Small-parts assembly and packing lines need a four-axis SCARA robot arm: two links that swing level, and a tool that can be raised, lowered and turned. It stands by its foot on a pedestal beside the work and moves parts and grippers of up to 12 kg between trays, presses and conveyors.

The air carries dust and oil mist. Dirt must stay out of the lifting and turning parts, and their grease must stay off the goods. No cable or hose may hang outside the arm between foot and forearm, where it could catch on fixtures. The user's signals and air must be available on the forearm, and some lines must be able to go on to the tool.

When power is cut, the load must stay up and the robot must remember its position. If an axis runs away, the machine must stop itself before its links collide. The servo drives stand in a separate cabinet. Memory upkeep must be possible with the robot bolted down.

| Item | Target or limit |
|---|---|
| Volume | 800 a year |
| Reach / vertical stroke | 850 mm / 340 mm |
| Payload, gripper included | 12 kg |
| Swing, shoulder / elbow | at least ±125° / ±130° |
| Speed, shoulder / elbow | at least 300 / 500 °/s |
| Speed, lift / roll | at least 1,100 mm/s / 1,800 °/s |
| Repeatability in the plane | ±0.05 mm |
| Mass | at most 55 kg, for two people to set up |
| Height above the foot's face | at most 1,000 mm |
| Supply | 230 V class, 2,300 W of motors in all |
| Pedestal | four M12 on a 170 mm square |
| Tool face | ISO 9409-1-50-4-M6 |
| User lines to the forearm | nine signals; two 4 mm and two 6 mm air hoses |

## Design

**Lift the tool, not the arm**

Lifting the whole arm on a column in the base would keep the forearm simple. But the two links weigh about 27 kg, so with shaft and load some 41 kg would hang on the lift: 41 × 9.81 = 402 N before anything accelerates. Lifting only the tool shaft, about 1.9 kg with its flange, takes (12 + 1.9) × 9.81 = 136 N. The lift therefore goes into the forearm.

A separate screw beside a splined shaft is possible. At 80 mm offset, a 400 N push would put 400 × 0.08 = 32 N m on an extra guide. I use one bought 25 mm shaft with both a ball track and spline grooves, and a rotary nut for each. Ball nut turning gives lift; turning both nuts together gives pure roll. Its 14 mm bore takes three 4 mm tool lines.

Fully lowered, the tool face is 400 mm below the spline nut. At a level acceleration of 55 m/s², a 12 kg load centred at the tool face bends the shaft with 12 × 55 × 400 / 1,383 mm³ = 191 MPa, before the effect of the grooves. Each 100 mm that the load's centre hangs lower adds 48 MPa. Faster paths are barred by the controller. Whether the grooved shaft lasts under that isn't shown; its fatigue limit must be had from the maker.

**Two links of 425 mm**

Equal links leave the smallest blind zone. With the elbow at 145°, the tool comes within 850 × sin 17.5° = 256 mm of the shoulder. Links of 500 and 350 mm would leave 293 mm.

**Gears chosen by tilt and backlash**

Even a precision planetary gear with one arcminute of backlash moves the tool 0.25 mm at full reach, five times the repeatability limit. Strain wave units avoid that, and bring their own crossed roller bearings.

Tilt settles their size. The lift's 400 N peak acts at 850 mm from the shoulder: 340 N m, and the arm's weight brings it to about 480. A size 32 unit carries 580; size 25, at 258, would fail. At the elbow the lift gives 170 N m and the weight about 40, so size 25 serves there.

Shoulder and elbow each have a 750 W, 2.39 N m motor. At the shoulder the 80:1 unit works at 81:1, as its hat is fixed: 2.39 × 81 = 194 N m before losses, above the gear's 150 N m rating. At 360°/s the motor turns 60 × 81 = 4,860 rpm, inside its 6,000 but just over the 4,800 usual for a greased gear of size 32, so that speed needs the gear maker's consent; the required 300°/s takes 4,050. The elbow's 50:1 gives 120 N m against a 51 N m gear rating, and 560°/s needs 4,670 rpm. Currents are cut at 300 and 127 N m peak.

The elbow gear is the tighter one. With the elbow bent square and the shoulder at 300°/s, it must hold about (13.9 × 0.425 + 20 × 0.2) × 0.425 × 5.24² = 116 N m. At 360°/s that becomes 166, so the controller slows such moves.

**Belts inside a narrow forearm**

Two 400 W, 1.27 N m motors drive the nuts. Lift uses 24 to 36 teeth: 1,300 mm/s needs 52 × 60 × 1.5 = 4,680 rpm, and 400 N needs 400 × 0.025 / 2π / 1.5 = 1.06 N m before losses.

Roll needs about 8.6:1 for 10 N m. In one step from 20 teeth the large pulley would have 173 teeth and measure 275 mm, in a forearm about 172 mm wide. Two steps, 20 to 54 and 20 to 64, give 8.64:1. The pulleys are turned from 7075. The intermediate shaft runs in a slotted housing, and slots with push screws tension all three belts.

Both motors have spring-applied 1.3 N m brakes. The lift's holds 1.3 × 1.5 × 2π / 0.025 = 490 N against 136. Roll needs its own, because the load would otherwise spin the shaft down through the ball nut.

**A way round the joints for the cables**

A hollow gear could take the harness through the shoulder axis, with the motor beside it. A 28 mm cable tube, an 80 mm motor and a 13 mm wall reach 14 + 80 + 13 = 107 mm from the axis, where the base's flanks need only 82 mm with the motor in the middle, and a further belt would add its stretch to the shoulder. I keep the motor on the axis and bring the cables round.

They climb a column behind the shoulder, cross under a lid and drop into link 1 on the axis. At the elbow a duct under link 2 does the same upside down. Aluminium bushes guide the 18 mm bundle and are the track of the lip seals; the hard anodising they need for that isn't in the parts list yet. Between ties it has 362 mm at the shoulder and 288 mm at the elbow, so the twist is at most 135 / 0.362 = 373 and 145 / 0.288 = 503°/m. The harness is a wear part.

**Cast structure, moulded covers**

Base, column, links and duct are sand-cast A356, which suits 800 a year and hollow shapes. Link 2 milled from solid would start as a 572 × 172 × 107 mm block of 28 kg, as its highest post stands 107 mm over the underside. Base and links are treated to T6, because gear seats, threads and stops need the 165 MPa yield. Castings get draft, milling stock and openings that carry the cores. Link 1's elbow seat is finished with the link bolted down by its shoulder seat, so the axes come out parallel.

Arm cover, hood, cap and cup are moulded in ABS with even walls. The openings of base and link 1 are shut by laser-cut steel plates over gaskets. The hood covers the raised shaft; a folded bellows below follows the stroke on a ball bearing, so it does not turn with the tool.

**Stops for a runaway**

The stretched arm holds about 370 J at top speed. Link 2 swings on about the elbow, so I estimate 200 J for the shoulder stop. A lug on link 1 meets a 12 mm polyamide pad on a steel block in the deck. The pad crushes at about 85 × 12 × 36 = 37 kN. With a range of ±140° link 1 would meet the column after 5.7 mm, or 210 J, and a motor still driving with 300 N m would add 26 J to the 200, which is 16 J too many. The lug is therefore 5° wider on each side, and the range is ±135°. At 65 mm radius that doubles the way to 11.4 mm, and stopping against the motor takes 200 / (37 − 300 / 65) = 6.2 mm. The force also passes through the gear bearing, so pad and gear are renewed after such a crash. The elbow has 26 mm polyurethane pads on a dowelled 7075 yoke. Rubber rings on clamped collars end the lift.

**Build and upkeep**

The shoulder drive drops into the base, then link 1, the elbow gear and link 2 go on from above. The lift unit is built round its shaft on the bench and lowered through the spline nut. Column, harness, plates and covers follow.

The connection panel stands on its own legs, so the arm cover lifts off without disturbing the harness. The encoder battery sits behind the front plate. The shoulder motor leaves through the bottom window with the arm still on, but the foot must be unbolted for that.

**Check against the brief**

- Volume: processes suit 800 a year.
- Reach and stroke: met, 850 and 340 mm. The tool face ends 76 mm below the foot, so the full stroke needs the pedestal.
- Payload: to be tested. At 12 kg, weight and lift force stay within both gear bearings. The controller keeps the tool under 55 m/s², and under 10 m/s² while the lift gives its peak. But at the bottom of the stroke, 55 m/s² square to link 2 would tilt the elbow bearing with 12 × 55 × 0.457 = 302 N m, over its 258, and 10 m/s² outward along link 2 at the lift's peak with 170 + 40 + 12 × 10 × 0.457 = 265, so such moves must be slower, and slower still if the payload hangs low.
- Swing: met, ±135° and ±145°.
- Speeds: met by calculation for each axis, 360 and 560°/s, 1,300 mm/s and 2,000°/s. With 12 kg and a bent elbow the shoulder is slowed, and whether 300°/s stays within the elbow's peak rating, for short moves, is still open: with only 11 of its 127 N m left for acceleration, link 2 must be weighed and the sum redone.
- Repeatability: to be tested. Encoders sit on the motors only, so gear and belt errors go unseen.
- Mass: not shown. The 50 kg estimate leaves 5 kg, so castings and harness must be weighed before release.
- Height: met, 900 mm.
- Supply: met, 750 + 750 + 400 + 400 = 2,300 W at 230 V.
- Pedestal and tool face: met, 13.5 mm holes on 170 mm, and the standard face.
- User lines: met, all nine signals and four hoses reach the panel. The tool's own lines loop inside the hood, with only about 30 mm of height over the raised shaft, and twist with it; their life is to be tested.
- Load and position at power loss: met by two brakes and the battery. The brakes hold through the belts, so a torn belt would let the load drop. The manual therefore has all three belts inspected every 1,000 hours, and renewed at the first crack, frayed edge or worn tooth and after 8,000 hours at the latest; belt life is still to be tested. It also has the load lowered or propped before anyone reaches under it.
- Memory upkeep while bolted down: met, through the front plate.
- Outside cables: met from foot to forearm. Tool lines run outside from the panel to the hood.
- Dust, oil mist and grease: to be tested. The EPDM foam seals swell in mineral oil, so they must first be changed to an oil-resistant foam such as NBR.
- Runaway stops: met by calculation at the shoulder, which stops in 6.2 of its 11.4 mm even while its motor drives. At the elbow this isn't shown: a pad takes 200 J in 12 mm, just before link 1 meets the duct, and the driving motor adds 127 × 12 / 177 = 9 J. The pads must be met sooner; the required ±130° leaves room. All stops, and harness life: to be tested. The lift's blow, estimated at 13 kN or more, acts 425 mm from the elbow bearing and up to 850 mm from the shoulder's, far beyond their 258 and 580 N m, so both gears may need renewal; longer, softer buffers must prevent that. Roll has no stop, and a runaway there would wind up the tool's lines, so the stop circuit must get a turn limit for it.

design.py (build123d, millimetres) builds the pieces and their assembly, and ends with product, the parts list, where each made piece names the folder of its shop programs. Its other words: bodies: what moves as one, the first standing still; joins: how the copies of a body hold; joints: a tree, each at 0 in the pose drawn; couples: gears, screws, belts and cables; order: each copy with the way it comes from, and how far; show: about six seconds of the product at work; stands: false if it is held, hung or bolted down; mounted: what a wall, door or bench holds; slings: cloth or cord fast to two bodies; yearly: how many are made in a year; spec: the ratings, loads, sizes and flows of such a product; drives: what moves each axis; tools: tool points with their payload; unit: two parts of one bought reducer or screw; harnesses: wires and cables with their ends, holds and runs, cut to length. Part 1 of 4:

FILE: design.py
"""Four-axis SCARA robot with inner cabling and a protective kit: 850 mm reach, 340 mm stroke, 12 kg."""

import math
from collections import namedtuple
from functools import cache

from build123d import *


# Housings are built about their own joint axis, +X toward the tool, Z the height above the table.
# A plan is a list of circles (x, y, radius); a "half" lists the corners on +Y, from the front to the rear.

# ---------------------------------------------------------------- axes
LINK_1, LINK_2, STROKE = 425, 425, 340
SHOULDER_RANGE, ELBOW_RANGE, ROLL_RANGE = 135, 145, 360
HUB_R = 70
STOCK = 2.5  # on the milled faces of castings
EDGE_BREAK = 0.5  # on the milled edges of base and link 2 that a hand meets
FOAM, FOAM_GAP = 1.5, 1  # closed-cell EPDM gaskets of cover and lids, free and squeezed
GASKET, GASKET_GAP = 1, 0.85  # NBR gaskets under the plates, free and squeezed
WASHER = {4: (4.3, 9, 0.8), 5: (5.3, 10, 1), 6: (6.4, 12, 1.6)}  # ISO 7089

# ---------------------------------------------------------------- base
FOOT, FOOT_TOP, FOOT_R, FOOT_PITCH = 198, 20, 12, 170
PAD_LENGTH, PAD_WIDTH, PAD_HEIGHT = 42, 32, 5
DECK, BASE_REAR, BASE_WALL = 258, -150, 13
BASE_LEVELS = [(FOOT_TOP - 4, 82, 51), (216, 76.7, 44.5), (DECK + 6, 74, 43)]  # height, radius, half width at the rear
FRONT_FACE, FRONT_TOP, FRONT_COVE, BLEND = 90, 171, 11, 3.5
BOX_FACE, BOX_TOP, BOX_CHIN, CHIN_R = -160, 186, 38, 3
BOX_WIDTHS = (63, 53)  # half widths below and above

# ---------------------------------------------------------------- column, elbow duct and their lids
HEAD_UNDER, HEAD_TOP = 383.5, 398
HEAD_PLAN = [(0, 0, HUB_R), (-144, 23, 6), (-101, 0, 50), (-144, -23, 6)]
TONGUE_BOTTOM = 190
COLUMN_ROWS = [(DECK - 6, -92, -141, 46, -158), (DECK + 1, -92.5, -141, 45.5, -158), (DECK + 5, -99.5, -143, 45, -158), (DECK + 13, -103, -144, 44.5, -157.5), (366, -103, -141, 39, -153.5), (HEAD_TOP + 6, -103, -132, 29, -151.5)]  # height, tip, flank x and y, back
DUCT_TOP, DUCT_UNDER = 304.5, 282
COLUMN_LAND, DUCT_LAND = (136, 0.5), (129, 1)  # milled where they face link 1's hubs, 1.5 away: diameter, height over the cast skin. Cast skins pass each other at 4
LID_FLANGE, LID_R, LID_HEIGHT, LID_SLOPE, LID_WALL = 4.5, 58, 39.5, 6, 4

# ---------------------------------------------------------------- link 1
ARM_PARTING, ARM_HALF_WIDTH, ARM_WAIST_R, ARM_WAIST_X, ARM_WALL = 330, 47, 200, 115, 9
SHOULDER_HUB = (260, 382)
ELBOW_HUB = (306, 373)
ARM_TOP = (373, 366)  # at the shoulder and at the elbow
ARM_BELLY = [(60, 260), (110, 274), (165, 289), (220, 302), (272, 307.5)]
HUB_COVE, ZERO_BOSS_TOP = [(65, 381), (73, 374), (90, 370.5)], 379.5  # the cove blends the beam's top into the shoulder hub: radius, height

# ---------------------------------------------------------------- link 2 and its cover
FOREARM_UNDER, FOREARM_FLOOR, FOREARM_PARTING, FOREARM_WALL = 374, 383, 430, 6
FOREARM_HALF = [(496, 66, 32), (215, 91, 1300), (-76, 67, 30)]
FOREARM_SOLE_HALF = [(493.5, 63.5, 30), (215, 89, 1300), (-69, 64, 58)]
SEAM_HEIGHT, SEAM_SLOPE = 456, 2.2  # over the elbow axis; it falls toward the nose
COVER_WALL, FRAME_THICK = 3, 5
COVER_LEVELS = [
    (425, [(494, 64, 30), (255, 86.5, 900), (125, 84, 500), (-64, 57, 24)]),
    (515, [(490, 60, 28), (255, 83, 900), (125, 80, 500), (-59, 53, 24)]),
    (640, [(484, 55, 26), (255, 78, 900), (125, 74.5, 500), (-5, 49, 22)]),
]
COVER_ROOF = [(-90, 628), (-15, 631), (22, 628.5), (64, 623), (106, 616.5), (150, 605), (192, 588), (253, 557), (309, 518), (360, 490), (400, 477), (440, 473), (520, 472)]
COVER_CROWN, COVER_EDGE_R = 5, 8
COVER_FILLET, WINDOW_FILLET = COVER_WALL / 2, 1.2  # in the corners between walls, and at the root of the window's rim
LEDGE_HEIGHT, LEDGE_SLOPE = 516, 7
PEDESTAL_TOP = 515

# ---------------------------------------------------------------- protective kit, about the shaft
CAP_SEAM, CAP_BACK, CAP_LEAN = 715, -60.8, 1.15  # the cap's lower edge; there, its back and that face's lean
CAP_SPIGOT, CAP_PLAY, CAP_RIB = 26, 0.1, (6, 7.5)  # rib: width, depth
HOOD_ROWS = [  # height; front x and half width; widest x and half width; rear x and half width
    (PEDESTAL_TOP + 4.5, 99, 29, -22, 52, -109, 20),
    (548, 95.5, 28.5, -17, 41, -82, 24),
    (605, 88, 27.5, -10, 34, -63, 27),
    (CAP_SEAM, 70.3, 26.1, -9, 31, CAP_BACK, 25.6),
    (790, 53.7, 24.6, -11.5, 28.8, -59.3, 24.2),
    (874, 30.5, 22, -17.5, 26, -57.6, 22.5),
]
HOOD_WALL, HOOD_CROWN = 2.5, (13, 26)  # the blend round the top: width, height
KIT_FILLET, BOSS_FILLET = HOOD_WALL / 2, 1  # in the corners between walls, and at the roots of bosses and pads
KIT_SEAM, KIT_GASKET, KIT_SQUEEZE = 438, 4, 1.3
KIT_FOAM, KIT_GAP, KIT_SEAL = 3, 2.2, 5  # foam tape between the kit's rims and the arm: free, squeezed, width
COVER_NOSE = [(75.5, 380), (71.8, 443), (68.2, 443), (67.1, 467.5), (62.5, 472), (55, 472), (50, 475.5), (19, PEDESTAL_TOP), (-200, PEDESTAL_TOP), (-200, 380)]  # from the side, under the hood's rim
LINK_NOSE = [(-200, FOREARM_UNDER), (68.5, FOREARM_UNDER), (74, 500), (-200, 500)]  # and over the cup's
HATCH_FACE, HATCH_TOP = -76, 638
CUP_UNDER, CUP_R = 341, 66


# ---------------------------------------------------------------- plans and lofts
def both(half):
    """A list of places with its mirror image across X, anticlockwise."""
    return [*half, *((x, -y, *rest) for x, y, *rest in reversed(half) if y)]


def rounded(corners):
    """The circles (x, y, radius) that round an anticlockwise polygon; a hollow corner gets a negative radius."""
    circles = []
    for before, (x, y, r), after in zip([corners[-1], *corners], corners, [*corners[1:], corners[0]]):
        a, b = ((Vector(*p[:2]) - Vector(x, y)).normalized() for p in (before, after))
        sine = b.cross(a).Z
        centre = Vector(x, y) + (a + b) * (r / abs(sine))
        circles.append((centre.X, centre.Y, math.copysign(r, sine)))
    return circles


def wraps(circles, grow=0):
    """For a band that runs round the circles in turn: where it meets, passes and leaves each."""
    normals = []
    for (x0, y0, r0), (x1, y1, r1) in zip(circles, [*circles[1:], circles[0]]):
        normals.append(math.atan2(y1 - y0, x1 - x0) - math.acos((r0 - r1) / math.hypot(x1 - x0, y1 - y0)))
    arcs = []
    for (x, y, r), start, end in zip(circles, [normals[-1], *normals], normals):
        sweep = (end - start) % math.tau if r > 0 else -((start - end) % math.tau)
        arcs.append([(x + (r + grow) * math.cos(a), y + (r + grow) * math.sin(a)) for a in (start, start + sweep / 2, end)])
    return arcs


def plan(circles, z=0, grow=0):
    """The face inside that band, at height z."""
    arcs = [[(*p, z) for p in arc] for arc in wraps(circles, grow)]
    edges = []
    for arc, following in zip(arcs, [*arcs[1:], arcs[0]]):
        edges += [Edge.make_three_point_arc(*arc), Edge.make_line(arc[2], following[0])]
    return Face(Wire(edges))


def band(circles, outer, inner, z0, z1):
    """A strip that follows a plan between two offsets."""
    return Solid.extrude(Face(plan(circles, z0, outer).outer_wire(), [plan(circles, z0, inner).outer_wire()]), (0, 0, z1 - z0))


def oblong(x0, x1, y0, y1, r):
    return rounded([(x1, y0, r), (x1, y1, r), (x0, y1, r), (x0, y0, r)])


def lofted(faces, ruled=True):
    return Solid.make_loft([face.outer_wire() for face in faces], ruled)


def across(points, reach=150):
    """A side view (x, z), drawn out to both sides."""
    return Solid.extrude(Face(Wire.make_polygon([(x, -reach, z) for x, z in points])), (0, 2 * reach, 0))


def grown(points, grow):
    """An anticlockwise polygon with all its sides moved outward."""
    corners = [Vector(p) for p in points]
    normals = [(b - a).normalized().cross(Vector(0, 0, 1)) for a, b in zip(corners, [*corners[1:], corners[0]])]
    return [tuple(p + (m + n) * (grow / (1 + m.dot(n))))[:2] for p, m, n in zip(corners, [normals[-1], *normals], normals)]


def section(points):
    """Half a section (radius, z), ready to be revolved about Z."""
    return Face(Wire.make_polygon([(r, 0, z) for r, z in points]))


def rod(d, z0, z1, x=0, y=0):
    return Solid.make_cylinder(d / 2, z1 - z0, Plane((x, y, z0)))


def taper(d0, d1, z0, z1, x=0, y=0):
    return Solid.make_cone(d0 / 2, d1 / 2, z1 - z0, Plane((x, y, z0)))


def block(x0, x1, y0, y1, z0, z1):
    return Solid.make_box(x1 - x0, y1 - y0, z1 - z0, Plane((x0, y0, z0)))


def slab(z0, z1):
    return block(-700, 700, -300, 300, z0, z1)


def polar(r, degrees, x=0, y=0):
    return x + r * math.cos(math.radians(degrees)), y + r * math.sin(math.radians(degrees))


def bolt_circle(d, count, first=0, x=0, y=0):
    return [polar(d / 2, first + 360 * k / count, x, y) for k in range(count)]


SEAM = Pos(0, 0, SEAM_HEIGHT) * Rot(0, SEAM_SLOPE, 0)


def seam_at(x):
    return SEAM_HEIGHT - x * math.tan(math.radians(SEAM_SLOPE))


def chamfered(points):
    """A turned outline (radius, z, chamfer) with its corners broken."""
    out = []
    for before, (r, z, *size), after in zip([points[-1], *points], points, [*points[1:], points[0]]):
        here = Vector(r, z)
        out += [tuple(here + (Vector(*p[:2]) - here).normalized() * size[0])[:2] for p in (before, after)] if size else [(r, z)]
    return out


def ring_outline(bore, outside, z0, z1, edge=0.3):
    return chamfered([(bore / 2, z0, edge), (outside / 2, z0, edge), (outside / 2, z1, edge), (bore / 2, z1, edge)])


def post(places, r, top, foot=FOREARM_FLOOR - 1):
    """A drafted boss over one place, or a rib over several, with a flared root."""
    lean = (top - foot) * math.tan(math.radians(1.5))
    levels = ((foot, lean + 3), (foot + 3, lean), (top, 0))
    if len(places) == 1:
        return Pos(*places[0]) * Solid.revolve(section([(0, foot), *((r + out, z) for z, out in levels), (0, top)]), 360, Axis.Z)
    return lofted([plan([(*p, r) for p in places], z, out) for z, out in levels])


def carried(frame, places):
    """Places of a sub-assembly, seen from the piece that carries it."""
    return [tuple((frame * Pos(*p)).position)[:2] for p in places]


# ---------------------------------------------------------------- holes
WAYS = {"+X": (1, 0, 0), "-X": (-1, 0, 0), "+Y": (0, 1, 0), "-Y": (0, -1, 0), "+Z": (0, 0, 1), "-Z": (0, 0, -1)}
PITCH = {3: 0.5, 4: 0.7, 5: 0.8, 6: 1, 8: 1.25, 10: 1.5}
CLEAR = {3: 3.4, 4: 4.5, 5: 5.5, 6: 6.6, 8: 9, 10: 11}
DRILL_POINT, SINK = 140, 6.8  # the countersink takes an ISO 10642 M3 head

# mouths: where the holes start; out: the way their face looks; thread: (size, pitch, depth); seat: (diameter, depth, clear height)
Holes = namedtuple("Holes", "mouths out d depth through thread reamed seat sunk", defaults=(True, None, False, None, 0))


def holes(places, out, level, d, depth, **more):
    """Plain holes in the face at that level; places are on the other two axes."""
    k = "XYZ".index(out[1])
    return Holes([(*p[:k], level, *p[k:]) for p in places], out, d, depth, **more)


def tapped(places, out, level, size, depth, through=False, pitch=None, **more):
    pitch = pitch or PITCH[size]
    return holes(places, out, level, size - pitch, depth if through else depth + 3 * pitch, through=through, thread=(size, pitch, depth), **more)


def seats(group, grip=0):
    """Where the screws of a group of holes bear: grip above the mouths."""
    way = Vector(WAYS[group.out])
    return [Plane(Vector(mouth) + way * grip, z_dir=way).location for mouth in group.mouths]


def bores(*groups):
    """What drills, taps and counterbores take away."""
    cuts = []
    for g in groups:
        r, top = g.d / 2, g.seat[2] if g.seat else 0.5
        steps = [(g.seat[0] / 2, g.seat[1])] if g.seat else []
        steps += [(g.thread[0] / 2, g.thread[2])] if g.thread else []
        steps += [] if g.thread and g.through else [(r, g.depth)]
        points = [(0, top)]
        if g.sunk:
            points, top = [*points, (g.sunk / 2, top), (g.sunk / 2, 0)], r - g.sunk / 2
        for radius, depth in steps:
            points, top = [*points, (radius, top), (radius, -depth)], -depth
        tip = 0 if g.through else r / math.tan(math.radians(DRILL_POINT / 2))
        cut = Solid.revolve(section([*points, (0, top - tip)]), 360, Axis.Z)
        cuts += [place * cut for place in seats(g)]
    return cuts


Motor = namedtuple("Motor", "side pilot circle screw shaft reach key body length")
BIG_MOTOR = Motor(80, 70, 90, 6, 19, 35, (6, 12), 90, 115)  # 750 W; key: width, and height from the axis
SMALL_MOTOR = Motor(60, 50, 70, 5, 14, 30, (5, 9), 70, 92)  # 400 W
MOTOR_FLANGE, MOTOR_COLLAR, SOCKET_OUT, SOCKET_ASIDE, SOCKET_BACK = 7, 5, 6.2, 8.5, 25

# Hat-type strain wave units, both with the hat downward: the flexspline is one with the outer ring of the crossed roller bearing, the circular spline with its inner ring.
GEAR_SCREWS, OUTPUT_SCREWS, GEAR_SPIGOT, GEAR_TEETH_WIDTH = 12, 16, 2, 15
Gear = namedtuple("Gear", "ratio flange thick pilot places hat_seal output height out_places out_seal cup screw web")
SHOULDER_GEAR = Gear(80, 142, 27, 114, bolt_circle(132, GEAR_SCREWS, 15), 119, 110, 42, bolt_circle(100, OUTPUT_SCREWS), 87, 82, 5, 41)  # size 32
ELBOW_GEAR = Gear(50, 110, 22, 88, bolt_circle(102, GEAR_SCREWS, 15), 90, 85, 34, bolt_circle(77, OUTPUT_SCREWS), 67, 62, 4, 8)  # size 25
ADAPTER_D, ADAPTER_HEIGHT, ADAPTER_FLANGE, ADAPTER_PLACES = 114, 17, 12, bolt_circle(102, 4)
GENERATOR_END = BIG_MOTOR.reach + 0.3
SHOULDER_GEAR_Z, ELBOW_GEAR_Z = 187, 369  # the hats' faces
SHOULDER_FACE, ELBOW_FACE = SHOULDER_GEAR_Z + SHOULDER_GEAR.height, ELBOW_GEAR_Z + ELBOW_GEAR.height
SEAL_CORD, SEAL_GROOVE, MOTOR_SEAL = 1.5, (2.2, 1.15), 73
PLAY, MILLED_PLAY = 0.03, 0.2  # off the diameter of a pilot in a bored and in a milled seat
REGISTER_PLAY = 0.1  # on link 1's two gear registers, which are too large for the boring head and are milled to a gauge
TIGHT, SNUG = 0.02, 0.01  # off the diameter of a pressed seat in aluminium; on that of a shaft under a bearing
END_WASHER, KEY_ROOM = (26, 2), 0.3

# ---------------------------------------------------------------- screw spline and tool end
SHAFT_D, SHAFT_END_D, SHAFT_BORE, SHAFT_LEAD, BALL_D = 25, 20, 14, 25, 4
NUT_BODY, NUT_FLANGE, NUT_FLANGE_THICK, NUT_CIRCLE, NUT_NOSE, NUT_PILOT, NUT_PULLEY_CIRCLE = 66, 86, 7, 75, 24, 30, 40
SPLINE_NUT_TAIL, BALL_NUT_TAIL = 50, 32
BRIDGE_UNDER, BRIDGE_TOP = 446, 464
COLLAR_D, COLLAR_HEIGHT, COLLAR_SLIT, COLLAR_SCREW_X, BUFFER_BORE, BUFFER_HEIGHT, OVERRUN = 40, 12, 1.5, 15, SHAFT_D + 0.6, 12, 1
COLLAR_NOTCH, SHAFT_TIP = (11.2, 5), 4.5
LOWER_SHOULDER = FOREARM_UNDER - SPLINE_NUT_TAIL - OVERRUN - BUFFER_HEIGHT
UPPER_SHOULDER = BRIDGE_TOP + BALL_NUT_TAIL + STROKE + OVERRUN + BUFFER_HEIGHT
SHAFT_TOP = UPPER_SHOULDER + COLLAR_HEIGHT + SHAFT_TIP
SHAFT_GROOVE = (19, UPPER_SHOULDER + COLLAR_HEIGHT, 1.3)  # DIN 471, 20 mm: diameter, height, width
DISC_D, DISC_UNDER, DISC_TOP = 110, 280, 284
TOOL_FACE, TOOL_PILOT, SWIVEL_Z, FLANGE_HUB_TOP = 264, 6, 288, LOWER_SHOULDER - COLLAR_HEIGHT
PLUG_THREAD, PLUG_LENGTH, PLUG_COLLAR = (16, 1.5), 12, (21, 3)  # DIN 908; the hollow clamp screw has the same outside
CLAMP_KEY, CLAMP_RUNOUT = 10, 2.5
LOCKING_ELEMENT, THRUST_FLOOR, THRUST_HEIGHT = (SHAFT_END_D, 25, 6.3), 2.5, 5.5
PLUG_Z = TOOL_FACE + TOOL_PILOT + PLUG_COLLAR[1]
SHAFT_BOTTOM, LOCKING_Z = PLUG_Z + THRUST_FLOOR + 1, PLUG_Z + THRUST_HEIGHT
GAUGE_PLACE, GAUGE_PIN = polar(50, 225), 4  # a pin through tool disc and bellows ring sets the zero of roll, and its length that of the lift
SWIVEL_BEARING, IDLER_BEARING = (30, 42, 7), (15, 32, 9)  # 6806 and 6002; one ring of each is pressed, the other slides
FLANGE_GROOVE = (28.6, SWIVEL_Z + SWIVEL_BEARING[2], 1.6)  # DIN 471, 30 mm
SWIVEL_D, SWIVEL_RIM = 54, 292
BELLOWS_R, BELLOWS_FOLDS, BELLOWS_BORE, CUFF_TOP, BELLOWS_FLANGE, BELLOWS_RING = (41, 32), 28, 53, 297.5, 1.2, (86, 114, 2)
CUP_SLEEVE = (4.3, 6, 34)  # steel, so that the cup's screws clamp no plastic

# ---------------------------------------------------------------- belts, 5 mm pitch
BELT_PITCH, BELT_BACK, BELT_CORD, BELT_ROOM = 5, 1.7, 0.57, 2
GROOVE_DEPTH, GROOVE_ROOT, GROOVE_TIP, GROOVE_FLANK = 2.16, 1.56, 0.48, 7  # HTD 5M: depth, two radii, degrees
RIM, RIM_HEIGHT = 1.5, 2.8
Stage = namedtuple("Stage", "small large length z top")  # teeth, belt length, lower and upper edge of the teeth
LIFT_STAGE, ROLL_FIRST, ROLL_SECOND = Stage(24, 36, 600, 426, 440), Stage(20, 54, 425, 458, 472), Stage(20, 64, 500, 393, 420)


def tip_r(teeth):
    return teeth * BELT_PITCH / math.tau - BELT_CORD


def span(stage):
    """The centre distance that the belt's length gives."""
    free = stage.length - (stage.small + stage.large) * BELT_PITCH / 2
    return (free + math.sqrt(free**2 - 8 * (tip_r(stage.large) - tip_r(stage.small)) ** 2)) / 4


# Each unit's +X points along its belt, toward the larger pulley.
LIFT_UNIT = Pos(LINK_2, 0) * Rot(0, 0, 10) * Pos(-span(LIFT_STAGE), 0)
IDLER_UNIT = Pos(LINK_2, 0) * Rot(0, 0, -11.4) * Pos(-span(ROLL_SECOND), 0)  # the lift belt passes its housing at 6 mm
ROLL_UNIT = IDLER_UNIT * Rot(0, 0, 9.5) * Pos(-span(ROLL_FIRST), 0)
PULLEY_HUB, PULLEY_HUB_D, PULLEY_RING = 9, 25, (42, 30, 3.5)  # ring: rim, hub, height
PLATE_THICK, SLOT_TRAVEL, SLOT_TAIL = 5, 2, 12
LIFT_PLATE_Z, ROLL_PLATE_Z = (stage.top + PULLEY_HUB + MOTOR_COLLAR - PLATE_THICK for stage in (LIFT_STAGE, ROLL_FIRST))
PLATE_SLOTS = [(-48, 0), (47, -8), (47, 8)]
IDLER_CIRCLE = 66
IDLER_SLOTS = [polar(IDLER_CIRCLE / 2, angle) for angle in (180, 225, 90)]
LOW_POSTS, IDLER_EAR, IDLER_D, IDLER_LIP, IDLER_SPACER, IDLER_COLLAR, IDLER_HUB, SPACER_D, PINION_BORE = 410, 7, 40, 28, 20, 5, 14, 19, 16
IDLER_SEAT = ROLL_SECOND.top + IDLER_COLLAR
IDLER_UPPER = IDLER_SEAT + IDLER_BEARING[2] + IDLER_SPACER
IDLER_GROOVE = (33.7, IDLER_UPPER + IDLER_BEARING[2], 1.3)  # DIN 472, 32 mm
IDLER_FOOT, IDLER_TOP, IDLER_HUB_Z = IDLER_SEAT - 2, IDLER_GROOVE[1] + 3, IDLER_GROOVE[1] + IDLER_COLLAR
IDLER_END = IDLER_HUB_Z + IDLER_HUB - 0.3
KEY = (5, 12, 3)  # DIN 6885: width, length, depth in the shaft
KEY_SEATS = [(PINION_BORE / 2 - KEY[2], (ROLL_SECOND.z + ROLL_SECOND.top) / 2), (IDLER_BEARING[0] / 2 - KEY[2], IDLER_HUB_Z + KEY[1] / 2)]  # floor from the axis, height
BRAKE_D, BRAKE_HEIGHT, BRAKE_SQUARE, BRAKE_SPACER, BRAKE_HUB = 71, 19, 22, 27, 11
BRAKE_PLACES = bolt_circle(64, 3, 60)

# ---------------------------------------------------------------- cable ways and stops
RISER_X, RISER_D, CHANNEL_DEPTH, SADDLE_X, SADDLE_HEIGHT, BUNDLE_D = -131, 28, 10, -78, 13, 18
SADDLE_GRIP, SADDLE_TIE, TALL_SADDLE = 6, 8, 23  # the tall mount keeps the harness off link 1's floor
BUSH_D, BUSH_BORE, BUSH_RECESS, BUSH_LENGTH = 75, 69, 83, 23
SHOULDER_LIP_SEAL, ELBOW_LIP_SEAL = (115, 10), (90, 8)  # they run on the bushes: outside, width
WIPER = (148, 2.5)  # between link 1 and the deck: outside, thickness
WIPER_LAND_R, WIPER_RELIEF = 65.5, (160, 1.5)  # it is glued to the land, and its lip rises into the relief round that: outside, depth
SHOULDER_OPENING, ELBOW_OPENING = SHOULDER_LIP_SEAL[0] - 2, ELBOW_LIP_SEAL[0] - 6
STOP_LEAD, PAD_THICK = 0.5, 12  # degrees past the range at which a pad is met
# Shoulder: a lug on the neck of link 1 meets the pads of a steel block that is let into the deck.
# At top speed with 12 kg they get up to 200 J, as link 2 swings on about the elbow. A pad crushes at 37 kN and stops that in 6.2 mm, even against the driving motor; link 1 would meet the column after 11.4 mm.
NECK_R, NECK_END, LUG_ANGLE, LUG_REACH, STOP_CORNER = 57.5, 221, 28.5, 70.7, 4.5


def with_lug(r):
    """The plan of a round with the stop lug on it."""
    tip, root = carried(Rot(0, 0, LUG_ANGLE) * Pos(0, -PAD_THICK / 2), [(LUG_REACH - 2, -1.5), (r + STOP_CORNER, STOP_CORNER)])
    return both([(LUG_REACH - 50, 0, 50), (*tip, 1.5), (*root, -STOP_CORNER), (0, 0, r)])


NECK_PLAN, WIPER_LAND = with_lug(NECK_R), with_lug(WIPER_LAND_R)
SHOULDER_PAD, STOP_ENDS, STOP_WIDTH, STOP_HEIGHT, STOP_SCREW_X, STOP_SEAT = (12, 36), (-102, -58), 28, DECK - NECK_END, -85, 13
STOP_STEP_X, STOP_STEP = -70, 1  # the block's nose and its pads lie lower than the deck, clear of the wiper
SHOULDER_PAD_SEAT = Rot(0, 0, SHOULDER_RANGE + STOP_LEAD + LUG_ANGLE) * Pos(LUG_REACH - SHOULDER_PAD[0] / 2, PAD_THICK / 2)
# Elbow: the flank of link 1 meets the pads of a yoke that is dowelled under link 2.
# At top speed with 12 kg they get 200 J. A pad takes that in 12 mm with 34 kN at the end, just before link 1 would meet the duct.
ELBOW_PAD, ELBOW_PAD_R, YOKE_UNDER, YOKE_SEAT, YOKE_BEAM = (38, 24, 26), 177, 341, 9.5, 395
ELBOW_PAD_SEAT = Rot(0, 0, 180 - ELBOW_RANGE - STOP_LEAD) * Pos(ELBOW_PAD_R, 0.5 - ARM_HALF_WIDTH - ELBOW_PAD[2])
YOKE_PLACES, YOKE_DOWELS, YOKE_DOWEL = both([(203, 38), (186, 24)]), both([(208, 17)]), (10, 30)

# ---------------------------------------------------------------- faces and holes of the base
SHEET, BOTTOM_SHEET, REAR_SHEET, LINK_SHEET = 2, 3, 4, 4
BASE_SEAT, BASE_RECESS = SHOULDER_GEAR_Z - ADAPTER_FLANGE, SHOULDER_GEAR.flange + 1
BASE_FLOOR, BASE_CEILING, BASE_WEB_X, BASE_TIE_Z = 18, 155, -80, 160
FRONT_WINDOW, REAR_WINDOW, BOTTOM_WINDOW = (36, 48, 146), (41, 54, 173), oblong(-78, 68, -48, 48, 30)
FOOT_PLACES, FOOT_BORE = bolt_circle(FOOT_PITCH * math.sqrt(2), 4, 45), 13.5  # for M12
FOOT_HOLES = holes(FOOT_PLACES, "+Z", FOOT_TOP, FOOT_BORE, FOOT_TOP, sunk=FOOT_BORE + 2 * EDGE_BREAK)
FOOT_DOWELS = holes([(68, 89), (-68, -89)], "-Z", 0, 8, FOOT_TOP, reamed=True)
BOTTOM_PLACES = both([(78, 40), (0, 56), (-86, 40)])
BOTTOM_TAPS = tapped(BOTTOM_PLACES, "-Z", PAD_HEIGHT, 3, 7.5)
FRONT_TAPS = tapped([(side * y, z) for y, z in ((25, 154), (44, 138), (44, 98), (44, 58), (25, 40)) for side in (1, -1)], "+X", FRONT_FACE, 3, 7.5)
REAR_TAPS = tapped([(y, z) for y in (47, -47) for z in (56, 112, 168)], "-X", BOX_FACE, 4, 8.5)
TONGUE_PLACES, TONGUE_SEAT = [(side * y, z) for y, z in ((35, 202), (31, 224)) for side in (1, -1)], -157
TONGUE_TAPS = tapped(TONGUE_PLACES, "-X", BASE_REAR, 6, 13)
BASE_GEAR_TAPS = tapped(SHOULDER_GEAR.places, "+Z", BASE_SEAT, SHOULDER_GEAR.screw, 12.5)
DECK_TAPS = tapped(both([(-80, 46)]), "+Z", DECK, 6, 10)  # spare threads
SIDE_TAP = tapped([(6, 212)], "+Y", 76.7, 4, 6, True, seat=(12, 0, 4))  # the gear's recess is blown out from here
DRAIN = holes([(0, BASE_SEAT + 3)], "-Y", -78, 5, 8)  # at the floor of that recess
EARTH_THREAD, EARTH_LUG, LOCK_WASHER = 10.5, 0.8, (4.3, 8, 0.5)  # DIN 6798 A
FOOT_EARTH_TAP = tapped([(-73, 11)], "-X", 1 - FOOT / 2, 4, EARTH_THREAD, seat=(10, 0, 2))  # outer earth terminal
STAR_PAD, STAR_PROUD = (37.5, 147, 166), 1.5  # the milled pad of the earth's star point: half width, lower and upper edge
BASE_SADDLE_TAP, BASE_EARTH_TAPS = (tapped([(y, BASE_TIE_Z) for y in places], "-X", BASE_WEB_X, 4, depth) for places, depth in (([0], 7.5), ([-21, 32, 21, -32], EARTH_THREAD)))
STOP_TAP = tapped([(STOP_SCREW_X, 0)], "+Z", DECK - STOP_HEIGHT, 8, 18)
STOP_POCKET = oblong(STOP_ENDS[0] - MILLED_PLAY / 2, STOP_ENDS[1], -(STOP_WIDTH + MILLED_PLAY) / 2, (STOP_WIDTH + MILLED_PLAY) / 2, STOP_CORNER)

# ---------------------------------------------------------------- faces and holes of column, duct and lids
LID_PLACES = both([(60, 22.5), (-18, 61.5), (-70, 47)])
LID_HOLES = holes(LID_PLACES, "+Z", LID_FLANGE, CLEAR[3], LID_FLANGE, sunk=SINK)
COLUMN_LID_TAPS, DUCT_LID_TAPS = tapped(LID_PLACES, "+Z", HEAD_TOP, 3, 7), tapped(LID_PLACES, "-Z", DUCT_UNDER, 3, 7)
LID_SEAL, LID_GROOVE = [(0, 0, 57.5), *both([(-139, 17, 8)])], 4  # middle line and width of the gasket's groove
COLUMN_SADDLE_TAP = tapped([(SADDLE_X, 0)], "+Z", HEAD_TOP - CHANNEL_DEPTH, 4, HEAD_TOP - CHANNEL_DEPTH - HEAD_UNDER, through=True)
DUCT_SADDLE_TAP = tapped([(SADDLE_X, 0)], "-Z", DUCT_UNDER + CHANNEL_DEPTH, 4, 5.5)
ZERO_PLACE = (78, 0)  # a pin through the lug of column or duct into link 1 sets the zero of shoulder or elbow
ZERO_HOLE, DUCT_ZERO_HOLE = holes([ZERO_PLACE], "-Z", HEAD_UNDER + 1.5, GAUGE_PIN, 10), holes([ZERO_PLACE], "+Z", DUCT_TOP - 1.5, GAUGE_PIN, 10)
ZERO_PLAN = [(*ZERO_PLACE, 7), (56, 0, 17)]
COLUMN_DOWELS, COLUMN_DOWEL = both([(-138, 29)]), (6, 16)
DECK_PIN_HOLES = holes(COLUMN_DOWELS, "+Z", DECK, COLUMN_DOWEL[0] - TIGHT, 10, through=False, reamed=True)
COLUMN_PIN_HOLES = holes(COLUMN_DOWELS, "-Z", DECK, COLUMN_DOWEL[0] + PLAY, 7, through=False, reamed=True)
TONGUE_HOLES = holes(TONGUE_PLACES, "-X", TONGUE_SEAT, CLEAR[6], BASE_REAR - TONGUE_SEAT, seat=(13, 0, 3))
DUCT_PLACES, DUCT_SEAT, DUCT_SPOT, DUCT_DOWELS, DOWEL = both([(139, 22), (163, 13)]), 385, 11, both([(152, 17)]), (5, 16)
DUCT_TAPS = tapped([(-x, y) for x, y in DUCT_PLACES], "+Z", FOREARM_UNDER, 5, 10.5)
DUCT_PIN_HOLES = holes([(-x, y) for x, y in DUCT_DOWELS], "+Z", FOREARM_UNDER, DOWEL[0] - TIGHT, 10, through=False, reamed=True)

# ---------------------------------------------------------------- faces and holes of link 1
SHOULDER_SEAT, SHOULDER_SPOT, GEAR_RELIEF = SHOULDER_FACE + SHOULDER_GEAR.web, SHOULDER_OPENING - 2, 2
SHOULDER_OUT_HOLES = holes(SHOULDER_GEAR.out_places, "-Z", SHOULDER_FACE, CLEAR[SHOULDER_GEAR.screw], SHOULDER_GEAR.web)
ELBOW_GEAR_TAPS = tapped(carried(Pos(LINK_1, 0), ELBOW_GEAR.places), "+Z", ELBOW_GEAR_Z, ELBOW_GEAR.screw, 9.5)
ARM_PAD_X, ARM_PAD_Z, ARM_PAD, ARM_PAD_RIM, ARM_PAD_PLACES, LINK_SADDLE_X = 258, 301, (68, 60), 11, both([(28, 24), (-28, 24)]), -7
ARM_PAD_TAPS = tapped(carried(Pos(ARM_PAD_X, 0), ARM_PAD_PLACES), "-Z", ARM_PAD_Z, 3, 7)
ARM_EARTH, ARM_EARTH_Z = (ARM_PAD_X - 12, 9), 352  # a boss over the hand hole, where the harness is held still
ARM_EARTH_TAP = tapped([ARM_EARTH], "-Z", ARM_EARTH_Z, 4, EARTH_THREAD)
ARM_ZERO_HOLE = holes([ZERO_PLACE], "+Z", ZERO_BOSS_TOP, GAUGE_PIN, 6, through=False)
BELLY_ZERO_HOLE = holes([(LINK_1 - ZERO_PLACE[0], 0)], "-Z", ARM_BELLY[-1][1], GAUGE_PIN, 5, through=False)
# With the lid off and this plug out, a key reaches the shoulder motor's end screw. The motor then leaves through the base's bottom window, and its wave generator stays in the gear.
SHOULDER_WEB_TOP = SHOULDER_FACE + GEAR_RELIEF + ARM_WALL
SERVICE_TAP = tapped([(0, 0)], "+Z", SHOULDER_WEB_TOP - 1.5, PLUG_THREAD[0], ARM_WALL - 1.5, True, PLUG_THREAD[1], seat=(25, 0, 2))

# ---------------------------------------------------------------- faces and holes of link 2
COVER_PLACES = both([(470, 58.5), (363, 69), (264, 76), (156, 77), (36, 67)])  # on the seam
COVER_GRIP, SLOT_WIDTH, LUG_R, INSERT_D, INSERT_FLANGE = 39.5, 10.4, 6.7, 5.6, 7.1
COVER_HOLES = holes(COVER_PLACES, "+Z", 0, CLEAR[4], COVER_GRIP)
ELBOW_POCKET, ELBOW_POCKET_TOP, ELBOW_SEAT, ELBOW_SPOT, ADAPTER_SEAT, NUT_BOSS_TOP = ELBOW_GEAR.flange + 4, 397, ELBOW_FACE + ELBOW_GEAR.web, 88, 419, 388
ELBOW_OUT_HOLES = holes(ELBOW_GEAR.out_places, "-Z", ELBOW_FACE, CLEAR[ELBOW_GEAR.screw], ELBOW_GEAR.web)
ADAPTER_TAPS = tapped(ADAPTER_PLACES, "+Z", ADAPTER_SEAT, 5, 10.5)
YOKE_TAPS = tapped(YOKE_PLACES, "-Z", FOREARM_UNDER, 8, YOKE_BEAM - FOREARM_UNDER, through=True)
YOKE_DOWEL_HOLES = holes(YOKE_DOWELS, "-Z", FOREARM_UNDER, YOKE_DOWEL[0] - TIGHT, YOKE_DOWEL[1] / 2, through=False, reamed=True)
DUCT_DOWEL_HOLES = holes(DUCT_DOWELS, "-Z", FOREARM_UNDER, DOWEL[0] + 0.05, 7, through=False, reamed=True)
SPLINE_NUT_TAPS = tapped(bolt_circle(NUT_CIRCLE, 6, 0, LINK_2), "-Z", FOREARM_UNDER, 5, NUT_BOSS_TOP - FOREARM_UNDER, through=True)
CUP_PLACES = bolt_circle(105, 4)
CUP_TAPS = tapped(carried(Pos(LINK_2, 0), CUP_PLACES), "-Z", FOREARM_UNDER, 4, FOREARM_FLOOR - FOREARM_UNDER, through=True)
DUCT_HOLES = holes(DUCT_PLACES, "-Z", FOREARM_UNDER, CLEAR[5], DUCT_SEAT - FOREARM_UNDER)
BRIDGE_PLACES, BRIDGE_DOWELS = [(48, 40), (-57, 33), (-51, -52), (48, -40)], both([(54, 28)])  # about the shaft
BRIDGE_TAPS = tapped(carried(Pos(LINK_2, 0), BRIDGE_PLACES), "+Z", BRIDGE_UNDER, 5, 12)
BRIDGE_DOWEL_HOLES = holes(carried(Pos(LINK_2, 0), BRIDGE_DOWELS), "+Z", BRIDGE_UNDER, DOWEL[0] - TIGHT, 9, through=False, reamed=True)
LIFT_PLATE_TAPS = tapped(carried(LIFT_UNIT, PLATE_SLOTS), "+Z", LIFT_PLATE_Z, 5, 13)
ROLL_PLATE_TAPS = tapped(carried(ROLL_UNIT, PLATE_SLOTS), "+Z", ROLL_PLATE_Z, 5, 13)
IDLER_TAPS = tapped(carried(IDLER_UNIT, IDLER_SLOTS), "+Z", IDLER_FOOT, 5, 13.5)
LEG_X, LEG_WIDTH, LEG_OUTER, LEG_THICK, LEG_FOOT, LEG_LIP, LEG_TRAVEL = 88, 40, 58, 3, 27, 40, 1.5
LEG_PLACES, BRACKET_PLACES = both([(LEG_X + 10, 34), (LEG_X - 10, 34)]), both([(LEG_X + 10, 8)])
LEG_TAPS, BRACKET_TAPS = tapped(LEG_PLACES, "+Z", LOW_POSTS, 4, 9.5), tapped(BRACKET_PLACES, "+Z", LOW_POSTS, 4, 9.5)
BRACKET_FACE, BRACKET_TIE, BRACKET_HEIGHT, BRACKET_FOOT, BRACKET_WIDTH = -RISER_X - BUNDLE_D / 2, 24, 34, 31, 30
BRACKET_NOTCH, POST_R, FOREARM_EARTH = (16, 8), 7.5, (72, 0)
FOREARM_EARTH_TAP = tapped([FOREARM_EARTH], "+Z", LOW_POSTS, 4, EARTH_THREAD)

# ---------------------------------------------------------------- connection panel, in its own sloping plane
PANEL_X, PANEL_Z, PANEL_SLOPE, PANEL_STEP, PANEL_THICK = 64, 622, 8, 6.5, 9.5
PANEL_FOAM, PANEL_GAP, PANEL_SEAL = 3, 2, 4  # its gasket: free, squeezed, width
PANEL = Pos(PANEL_X, 0, PANEL_Z) * Rot(0, PANEL_SLOPE, 0)
PANEL_FIELD = rounded(both([(43, 45, 5), (-43, 38, 5)]))
PANEL_RIM = rounded(both([(49, 55, 4), (10, 55, 6), (-49, 42, 8)]))
PANEL_PLACES = both([(40, 50), (18, 50)])
PANEL_AIR_4, PANEL_AIR_6 = [(25, -30), (25, 30)], [(25, 0), (0, 26)]
PANEL_DSUB, PANEL_LAMP, PANEL_BUTTON = (2, -13), (-27, -15), (-29, 15)
DSUB_PITCH, DSUB_CUTOUT = 25, (11, 19.5)  # D-sub, shell size E
UNION_LENGTH, LAMP_LENGTH, DSUB_LENGTH = 20, 20, 13  # behind the face

# ---------------------------------------------------------------- rear plate (y, z) and boards
REAR_AIR_4, REAR_AIR_6 = [(-30, 68), (30, 68)], [(-10, 68), (10, 68)]
REAR_POWER, REAR_DATA, REAR_DSUB, REAR_EARTH = (-18, 128), (23, 154), (18, 98), (31, 126)
POWER_SCREWS, DATA_SCREWS, POWER_CUTOUT, DATA_CUTOUT, SOCKET_LENGTH = both([(16, 35), (-16, 35)]), both([(10, 10), (-10, 10)]), (35, 52), 20, 16
ENCODER_BOARD, ENCODER_BOARD_X, ENCODER_BOARD_HOLES = (76, 64), -32, both([(33, 27), (-33, 27)])
BRAKE_BOARD, BRAKE_BOARD_Z, BRAKE_BOARD_HOLES = (38, 64), 535, both([(14, 27), (-14, 27)])
BOARD_THICK, BOARD_R, STANDOFF, STANDOFF_D = 1.6, 2, 10, 4.2
BATTERY_X, BATTERY_Z, BATTERY_HEIGHT, BATTERY_EAR, BATTERY_SCREWS = 45, 97, 20, 5, both([(0, 35)])  # upright, behind the front window
STAND_FOOT, STAND_WIDTH, STAND_TOP, STAND_PLACES = 22, 30, 140, both([(BATTERY_X - 14, 8)])

# ---------------------------------------------------------------- hood fixings
HOOD_PLACES, HOOD_OPENING = both([(20, 36), (-22, 40), (-88, 0)]), 46
HATCH_PAD, HATCH_Z, HATCH_SIZE, HATCH_WINDOW = HATCH_FACE - 2.5, 600, (34, 64), (20, 36)
HATCH_PLACES, HATCH_SHEET = both([(11, 25), (-11, 25)]), 3
BREATHER_X, BREATHER_D = 80, 38  # under the cup's nose; the bellows' 270 l/min pass its filter with 0.2 kPa
CAP_SCREWS = Pos(CAP_BACK, 0, CAP_SEAM) * Rot(0, CAP_LEAN - 90, 0)
CAP_HOLES, SPIGOT_HOLES = (holes([(7, 0), (20, 0)], "+Z", level, d, depth) for level, d, depth in ((0, 3.2, HOOD_WALL + 0.1), (-HOOD_WALL - CAP_PLAY, 2.3, CAP_RIB[1] + 0.5)))
HOOD_FLANKS = [Pos(-46, side * 29.3, 603) * Rot(0, 0, side * 7.5) * Rot(-side * 89, 0, 0) for side in (1, -1)]
OIL_HOLE = holes([(0, 0)], "+Z", 0, 3, HOOD_WALL + 0.5)  # in each flank, shut by a rubber plug


# ---------------------------------------------------------------- outer bodies
def base_barrel(grow=0, rear=0):
    """The tapered body; rear moves its back face outward, with draft."""
    lean = (rear and rear + 5, rear and rear + 1, rear)
    return lofted([plan([(0, 0, r), *both([(BASE_REAR - back + 14, w - 11, 14)])], z, grow) for (z, r, w), back in zip(BASE_LEVELS, lean)])


def base_box(grow=0, rear=0):
    """The connector box behind the body."""
    lean = (rear and rear + 4, rear)
    return lofted([plan(oblong(BOX_FACE - back, -60, -w, w, 4 - grow), z, grow) for z, w, back in zip((PAD_HEIGHT, BOX_TOP + grow), BOX_WIDTHS, lean)])


def base_chin(grow=0):
    """What lies under the sloping bottom of the connector box."""
    root, lip = Vector(1 - FOOT / 2, PAD_HEIGHT + 1 - grow), Vector(BOX_FACE, BOX_CHIN - grow)
    end = lip + (lip - root) / 2
    return across([(root.X, -20), (root.X, root.Y), (end.X, end.Y), (end.X, -20)])


def front_plan(z, face, half_width, root):
    return plan(rounded(both([(face, half_width, 4), (15, root, 4)])), z)


def edges_at(builder, *points):
    """The edges nearest to those points and to their mirror images."""
    return [builder.edges().sort_by_distance(p)[0] for p in both(points)]


def outline_at(part, *point):
    """The edges round the flat face at that point."""
    return part.faces().filter_by(GeomType.PLANE).sort_by_distance(point)[0].outer_wire().edges()


@cache
def base_body(stock=0):
    """The base from outside, with stock on the faces that are milled."""
    half, lean, brow = FOOT / 2, stock and stock + 3, FRONT_TOP + 2
    with BuildPart() as cove:
        loft([front_plan(brow - 1, FRONT_FACE, 50, 70), front_plan(brow + FRONT_COVE - 1, FRONT_FACE, 40, 60)])
        add(rod(2 * (77 + FRONT_COVE), 0, DECK), mode=Mode.INTERSECT)
        with Locations((0, 0, brow + FRONT_COVE - 0.1)):  # the cove runs out into the brow
            Torus(77.3 + FRONT_COVE, FRONT_COVE, mode=Mode.SUBTRACT)
    with BuildPart() as body:
        loft([front_plan(FOOT_TOP - 2, FRONT_FACE + lean, 57.5, 79.5), front_plan(brow, FRONT_FACE + stock, 53.5, 74.3)], ruled=True)
        fillet(body.faces().sort_by(Axis.Z)[-1].edges(), BLEND)
        add([base_barrel(rear=stock), base_box(rear=stock)])
        add([base_chin(), slab(DECK + stock, 400)], mode=Mode.SUBTRACT)
        fillet(edges_at(body, (-130, BOX_WIDTHS[0], 22)), CHIN_R)
        foot = oblong(-half, half, -half, half, FOOT_R)
        loft([plan(foot, -stock, 0.3), plan(foot, FOOT_TOP - 1.5, -0.3), plan(foot, FOOT_TOP, -1.8)], ruled=True)
        add(cove.part)
        fillet(edges_at(body, (-140, BOX_WIDTHS[1], BOX_TOP), (60, 67, FOOT_TOP), (0, 82, FOOT_TOP), (-60, 71, FOOT_TOP)), BLEND)
    return body.part


def drafted(z0, z1):
    """A slab whose faces fall away from y = 0, for castings that part there."""
    fall = 100 * math.tan(math.radians(1.2))
    return Solid.extrude(Face(Wire.make_polygon([(-300, y, z) for y, z in ((0, z0), (100, z0 + fall), (100, z1 - fall), (0, z1), (-100, z1 - fall), (-100, z0 + fall))])), (600, 0, 0))


def column_plan(z, tip, flank_x, flank_y, back):
    return plan(rounded(both([(tip, 0, 8), (flank_x, flank_y, 3), (back + 1, flank_y - 7, 4), (back, 0, 100)])), z)


def zero_lug(hole):
    top = hole.mouths[0][2] + hole.depth * (hole.out == "-Z")
    return Solid.extrude(plan(ZERO_PLAN, top + 1), (0, 0, -hole.depth - 2)) & drafted(top - hole.depth, top)

@cache
def column_body():
    """The column as cast: head, V-fronted post, and the tongue that lies on the back of the base."""
    back = COLUMN_ROWS[0][-1]
    with BuildPart() as head:
        extrude(plan(HEAD_PLAN, HEAD_UNDER - 1), 30)
        add(drafted(HEAD_UNDER + COLUMN_LAND[1], 500), mode=Mode.INTERSECT)
        add(rod(COLUMN_LAND[0], HEAD_UNDER - 5, HEAD_UNDER + 5) & drafted(HEAD_UNDER - STOCK - 1, 500))
        add(zero_lug(ZERO_HOLE))
    with BuildPart() as tongue:
        loft([plan(rounded(both([(BASE_REAR + STOCK + 1, 0, 100), (BASE_REAR + STOCK, w, 1), (back + 0.5, w - 1, 3), (back - 0.5, 0, 100)])), z) for z, w in ((TONGUE_BOTTOM - 1, 45), (DECK + 9, 37))], ruled=True)
        add(drafted(TONGUE_BOTTOM, DECK + 8), mode=Mode.INTERSECT)
    with BuildPart() as body:
        loft([column_plan(*row) for row in COLUMN_ROWS], ruled=True)
        add(head.part)
        add(drafted(DECK - STOCK - 1, HEAD_TOP + STOCK + 1), mode=Mode.INTERSECT)
        add(tongue.part)
    return body.part


DUCT_RISER = rounded(both([(-94, 0, 12), (-142, 28.5, 3), (-149, 25, 4), (-150, 0, 100)]))
DUCT_FLANGE = rounded(both([(-125, 0, 5), (-140, 24, 4), (-172, 22, 8), (-173, 0, 100)]))


@cache
def duct_body():
    """The elbow duct as cast, with its riser toward -X like the column."""
    with BuildPart() as head:
        extrude(plan(HEAD_PLAN, DUCT_TOP + 1), -40)
        add(drafted(200, DUCT_TOP - DUCT_LAND[1]), mode=Mode.INTERSECT)
        add(rod(DUCT_LAND[0], DUCT_TOP - 5, DUCT_TOP + 5) & drafted(200, DUCT_TOP + STOCK + 1))
        add(zero_lug(DUCT_ZERO_HOLE))
    with BuildPart() as flange:
        extrude(plan(DUCT_FLANGE, FOREARM_UNDER + 10), -40)
        add(drafted(FOREARM_UNDER - 18, 500), mode=Mode.INTERSECT)
    with BuildPart() as body:
        extrude(plan(DUCT_RISER, DUCT_TOP - 5), 85)
        add([head.part, flange.part])
        add(drafted(DUCT_UNDER - STOCK - 1, FOREARM_UNDER + STOCK + 0.5), mode=Mode.INTERSECT)
    return body.part


LID_PLAN = [(0, 0, LID_R), *both([(-133, 15, 10)])]


def lid_dome(grow=0, bottom=0):
    with BuildPart() as dome:
        loft([plan(LID_PLAN, bottom, grow), plan([(0, 0, LID_R - 4), *both([(-119, 15, 7)])], 50, grow)], ruled=True)
        add(Pos(0, 0, LID_HEIGHT + grow) * Rot(0, -LID_SLOPE, 0) * slab(0, 60), mode=Mode.SUBTRACT)
        fillet(dome.faces().sort_by(Axis.Z)[-1].edges(), 2)
    return dome.part


ARM_PLAN = [(LINK_1, 0, HUB_R), *[(x, ARM_HALF_WIDTH + ARM_WAIST_R, -ARM_WAIST_R) for x in (LINK_1 - ARM_WAIST_X, ARM_WAIST_X)],
            (0, 0, HUB_R), *[(x, -ARM_HALF_WIDTH - ARM_WAIST_R, -ARM_WAIST_R) for x in (ARM_WAIST_X, LINK_1 - ARM_WAIST_X)]]


@cache
def arm_body(grow=0):
    """Link 1 between its top and its belly, widest at the parting."""
    with BuildPart() as body:
        loft([plan(ARM_PLAN, z, grow + lean) for z, lean in ((250, -4), (ARM_PARTING, 0), (385, -2.5))], ruled=True)
        with BuildSketch(Plane.XZ):
            with BuildLine():
                belly = [(x, z - grow) for x, z in ARM_BELLY]
                Spline(belly, tangents=[(1, 0), (1, 0)])
                Polyline(belly[-1], (LINK_1 + 80, belly[-1][1]), (LINK_1 + 80, ARM_TOP[1] - 1 + grow), (-80, ARM_TOP[0] + 1 + grow), (-80, belly[0][1]), belly[0])
            make_face()
        extrude(amount=100, both=True, mode=Mode.INTERSECT)
        level = [f for f in body.faces() if abs(f.normal_at().Z) > 0.8]
        rims = [e for f in level for e in f.edges()]
        fillet([e for e in rims if rims.count(e) == 1], 3)
    return body.part


FOREARM_PLAN = rounded(both(FOREARM_HALF))


@cache
def forearm_body(grow=0):
    """Link 2 from outside, or its room; both run on above the seam."""
    with BuildPart() as body:
        loft([plan(rounded(both(FOREARM_SOLE_HALF)), FOREARM_UNDER - STOCK, grow), plan(FOREARM_PLAN, FOREARM_PARTING, grow), plan(FOREARM_PLAN, 490, grow + (1.5 if grow else -1.2))], ruled=True)
    return body.part


def cover_roof(grow):
    """All that lies under the crowned roof."""
    line = Edge.make_spline([(x, 0, z) for x, z in COVER_ROOF])
    points = [line.position_at(k / 24) + line.tangent_at(k / 24).cross(Vector(0, 1, 0)) * grow for k in range(25)]
    wires = []
    for y, drop in ((-90, COVER_CROWN), (0, 0), (90, COVER_CROWN)):
        top = [p + Vector(0, y, -drop) for p in points]
        under = Wire.make_polygon([top[-1], (top[-1].X, y, 400), (top[0].X, y, 400), top[0]], close=False)
        wires.append(Wire([Edge.make_spline(top), *under.edges()]))
    return Solid.make_loft(wires)


def pedestal(grow):
    return lofted([plan([(LINK_2 - back, 0, r), (LINK_2 - 100, 0, tail)], z, grow) for z, back, r, tail in ((455, 0, 63, 52), (497 + grow / 2, 0, 60.5, 36), (PEDESTAL_TOP + grow, 3, 55, 21))])


@cache
def cover_body(grow=0):
    """The cover from outside, or with a negative grow its room; both run on below the seam."""
    with BuildPart() as ledge:
        loft([plan(rounded(both([(150, 70 + lean, 8), (112, 82.4 + lean, 100), (-75 - lean, 66 + lean, 28)])), z, grow) for z, lean in ((426, 0), (545, -5.5))], ruled=True)
        add(Pos(0, 0, LEDGE_HEIGHT + grow) * Rot(0, LEDGE_SLOPE, 0) * slab(0, 80), mode=Mode.SUBTRACT)
        fillet(ledge.faces().sort_by(Axis.Z)[-1].edges(), 4.5 + grow)
    with BuildPart() as stand:
        add(pedestal(grow))
        if grow:  # outside, the hood's seal lies over this edge
            fillet(stand.faces().sort_by(Axis.Z)[-1].edges(), COVER_FILLET)
    with BuildPart() as body:
        loft([plan(rounded(both(half)), z, grow) for z, half in COVER_LEVELS], ruled=True)
        add(cover_roof(grow), mode=Mode.INTERSECT)
        fillet(max(body.faces(), key=lambda f: f.normal_at().Z).edges(), COVER_EDGE_R + grow)
        add(ledge.part)
        add(stand.part)
        fillet(edges_at(body, (377, 53 + grow / 2, 481.5 + grow), (330, 32.5 + grow / 2, 504.5 + grow)), BLEND)
        if not grow:  # the root of the ledge
            fillet(edges_at(body, (-56, 0, 523)), COVER_FILLET)
    return body.part


def hood_plan(z, front, front_w, wide, wide_w, rear, rear_w, grow=0):
    return plan(rounded(both([(front, front_w, front_w - 5), (wide, wide_w, 100), (rear, rear_w, 18)])), z, grow)


HOOD_FOOT = (KIT_SEAM, 106, 29.5, -22, 55, -111, 21.5)


@cache
def hood_parting(gap=KIT_GAP):
    """All that lies under the hood's stepped rim, which follows the cover at that gap."""
    with BuildPart() as under:
        add([across(grown(COVER_NOSE, gap)), Pos(-LINK_2, 0) * pedestal(gap), slab(370, KIT_SEAM + KIT_GASKET - KIT_SQUEEZE)])
    return under.part


def hood_bosses():
    return [taper(5.8, 7, PEDESTAL_TOP, PEDESTAL_TOP + 68, *p) for p in HOOD_PLACES]


def hood_stem(grow):
    return lofted([hood_plan(*row, grow) for row in HOOD_ROWS[2:]], ruled=False)


@cache
def hood_body(grow=0):
    """Hood and cap from outside, or their room, before the rim is stepped."""
    rows = [(z + 0.8 * grow, *rest) for z, *rest in HOOD_ROWS[:2]] + HOOD_ROWS[2:]
    width, height = HOOD_CROWN
    crown = [((width + grow) * c, (height + grow) * s) for c, s in (polar(1, angle) for angle in (0, 27, 54, 81))]
    with BuildPart() as hatch:
        loft([plan(oblong(HATCH_FACE - lean, -30, -19 - lean, 19 + lean, 4), z, grow) for z, lean in ((520, 2), (HATCH_TOP + grow, 0))], ruled=True)
        fillet(hatch.faces().sort_by(Axis.Z)[-1].edges(), KIT_FILLET + HOOD_WALL + grow)
    with BuildPart() as body:
        add([
            lofted([hood_plan(*row, grow) for row in (HOOD_FOOT, rows[0])]),
            lofted([hood_plan(*row, grow) for row in rows[:3]], ruled=False),
            hood_stem(grow),
            lofted([hood_plan(rows[-1][0] + rise, *rows[-1][1:], out - width - rise / 8) for out, rise in crown], ruled=False),
        ])
        add(hatch.part)
    return body.part


def cup_parting(gap=KIT_GAP):
    """All that lies above the cup's stepped rim, which follows link 2 at that gap."""
    with BuildPart() as above:
        add([across(grown(LINK_NOSE, gap)), slab(KIT_SEAM, 510)])
    return above.part


def cup_tubes():
    return [taper(11.2, 10.4, CUP_UNDER, FOREARM_UNDER, *p) for p in CUP_PLACES]


@cache
def cup_body(grow=0):
    with BuildPart() as body:
        add(taper(2 * (CUP_R + grow), 2 * (CUP_R + 2 + grow), CUP_UNDER - grow, 400))
        loft([plan(rounded(both([(106 - lean, 29.5 - lean, 24.5 - lean), (30, 42 - lean, 8)])), z, grow) for z, lean in ((CUP_UNDER - grow, 1.5), (KIT_SEAM + 4, 0))], ruled=True)
    return body.part


@cache
def cup_bowl(grow=0):
    """The cup from outside, or its room, rounded between floor and wall."""
    with BuildPart() as bowl:
        add(cup_body(grow))
        fillet(bowl.faces().sort_by(Axis.Z)[0].edges(), KIT_FILLET + HOOD_WALL + grow)
    return bowl.part


# ---------------------------------------------------------------- castings: outer body with stock, less the room, less what is milled
def window(half_width, z0, z1, x0, x1):
    """An opening with round corners, along X."""
    return Solid.extrude(Plane.YZ.offset(x0) * plan(oblong(-half_width, half_width, z0, z1, 6)), (x1 - x0, 0, 0))


@cache
def base_room():
    """Motor room, cable chimney and the openings that carry the core"""
    web = BASE_WEB_X + STAR_PROUD
    with BuildPart() as room:
        add([base_barrel(-BASE_WALL), base_box(-BASE_WALL)])
        add([base_chin(-BASE_WALL), slab(-50, BASE_FLOOR), slab(BOX_TOP - BASE_WALL, 400), block(web, 99, -99, 99, BASE_CEILING, 300)], mode=Mode.SUBTRACT)
        loft([plan([(x, 0, r), (RISER_X, 0, RISER_D / 2)], z) for x, r, z in ((-105, 19, BOX_TOP - 20), (-120, RISER_D / 2, 205), (RISER_X + 4, RISER_D / 2, DECK + 20))], ruled=True)
        add([window(41, BASE_TIE_Z - 14, BOX_TOP, web, web + BASE_WALL), window(*STAR_PAD, BASE_WEB_X - STOCK, web + 1)], mode=Mode.SUBTRACT)
        add([window(*FRONT_WINDOW, 40, FRONT_FACE + 20), window(*REAR_WINDOW, BOX_FACE - 20, -125)])
        extrude(plan(BOTTOM_WINDOW, -15), 40)
        add([rod(ADAPTER_D - 2 * STOCK, BASE_CEILING - 10, DECK), rod(BASE_RECESS - 2 * STOCK, BASE_SEAT + STOCK, DECK + 20)])
    return room.part


@cache
def base_hull():
    """The base from outside, with its faces milled."""
    half = FOOT / 2
    with BuildPart() as hull:
        add(base_body(STOCK))
        add([slab(-10, 0), slab(DECK, 300), block(FRONT_FACE, 120, -70, 70, FOOT_TOP, 200), block(-200, BOX_FACE, -70, 70, 0, 300), block(-200, BASE_REAR, -70, 70, BOX_TOP, 300)], mode=Mode.SUBTRACT)
        add([block(PAD_LENGTH - half, half - PAD_LENGTH, -110, 110, -1, PAD_HEIGHT), block(-110, 110, PAD_WIDTH - half, half - PAD_WIDTH, -1, PAD_HEIGHT)], mode=Mode.SUBTRACT)
    return hull.part
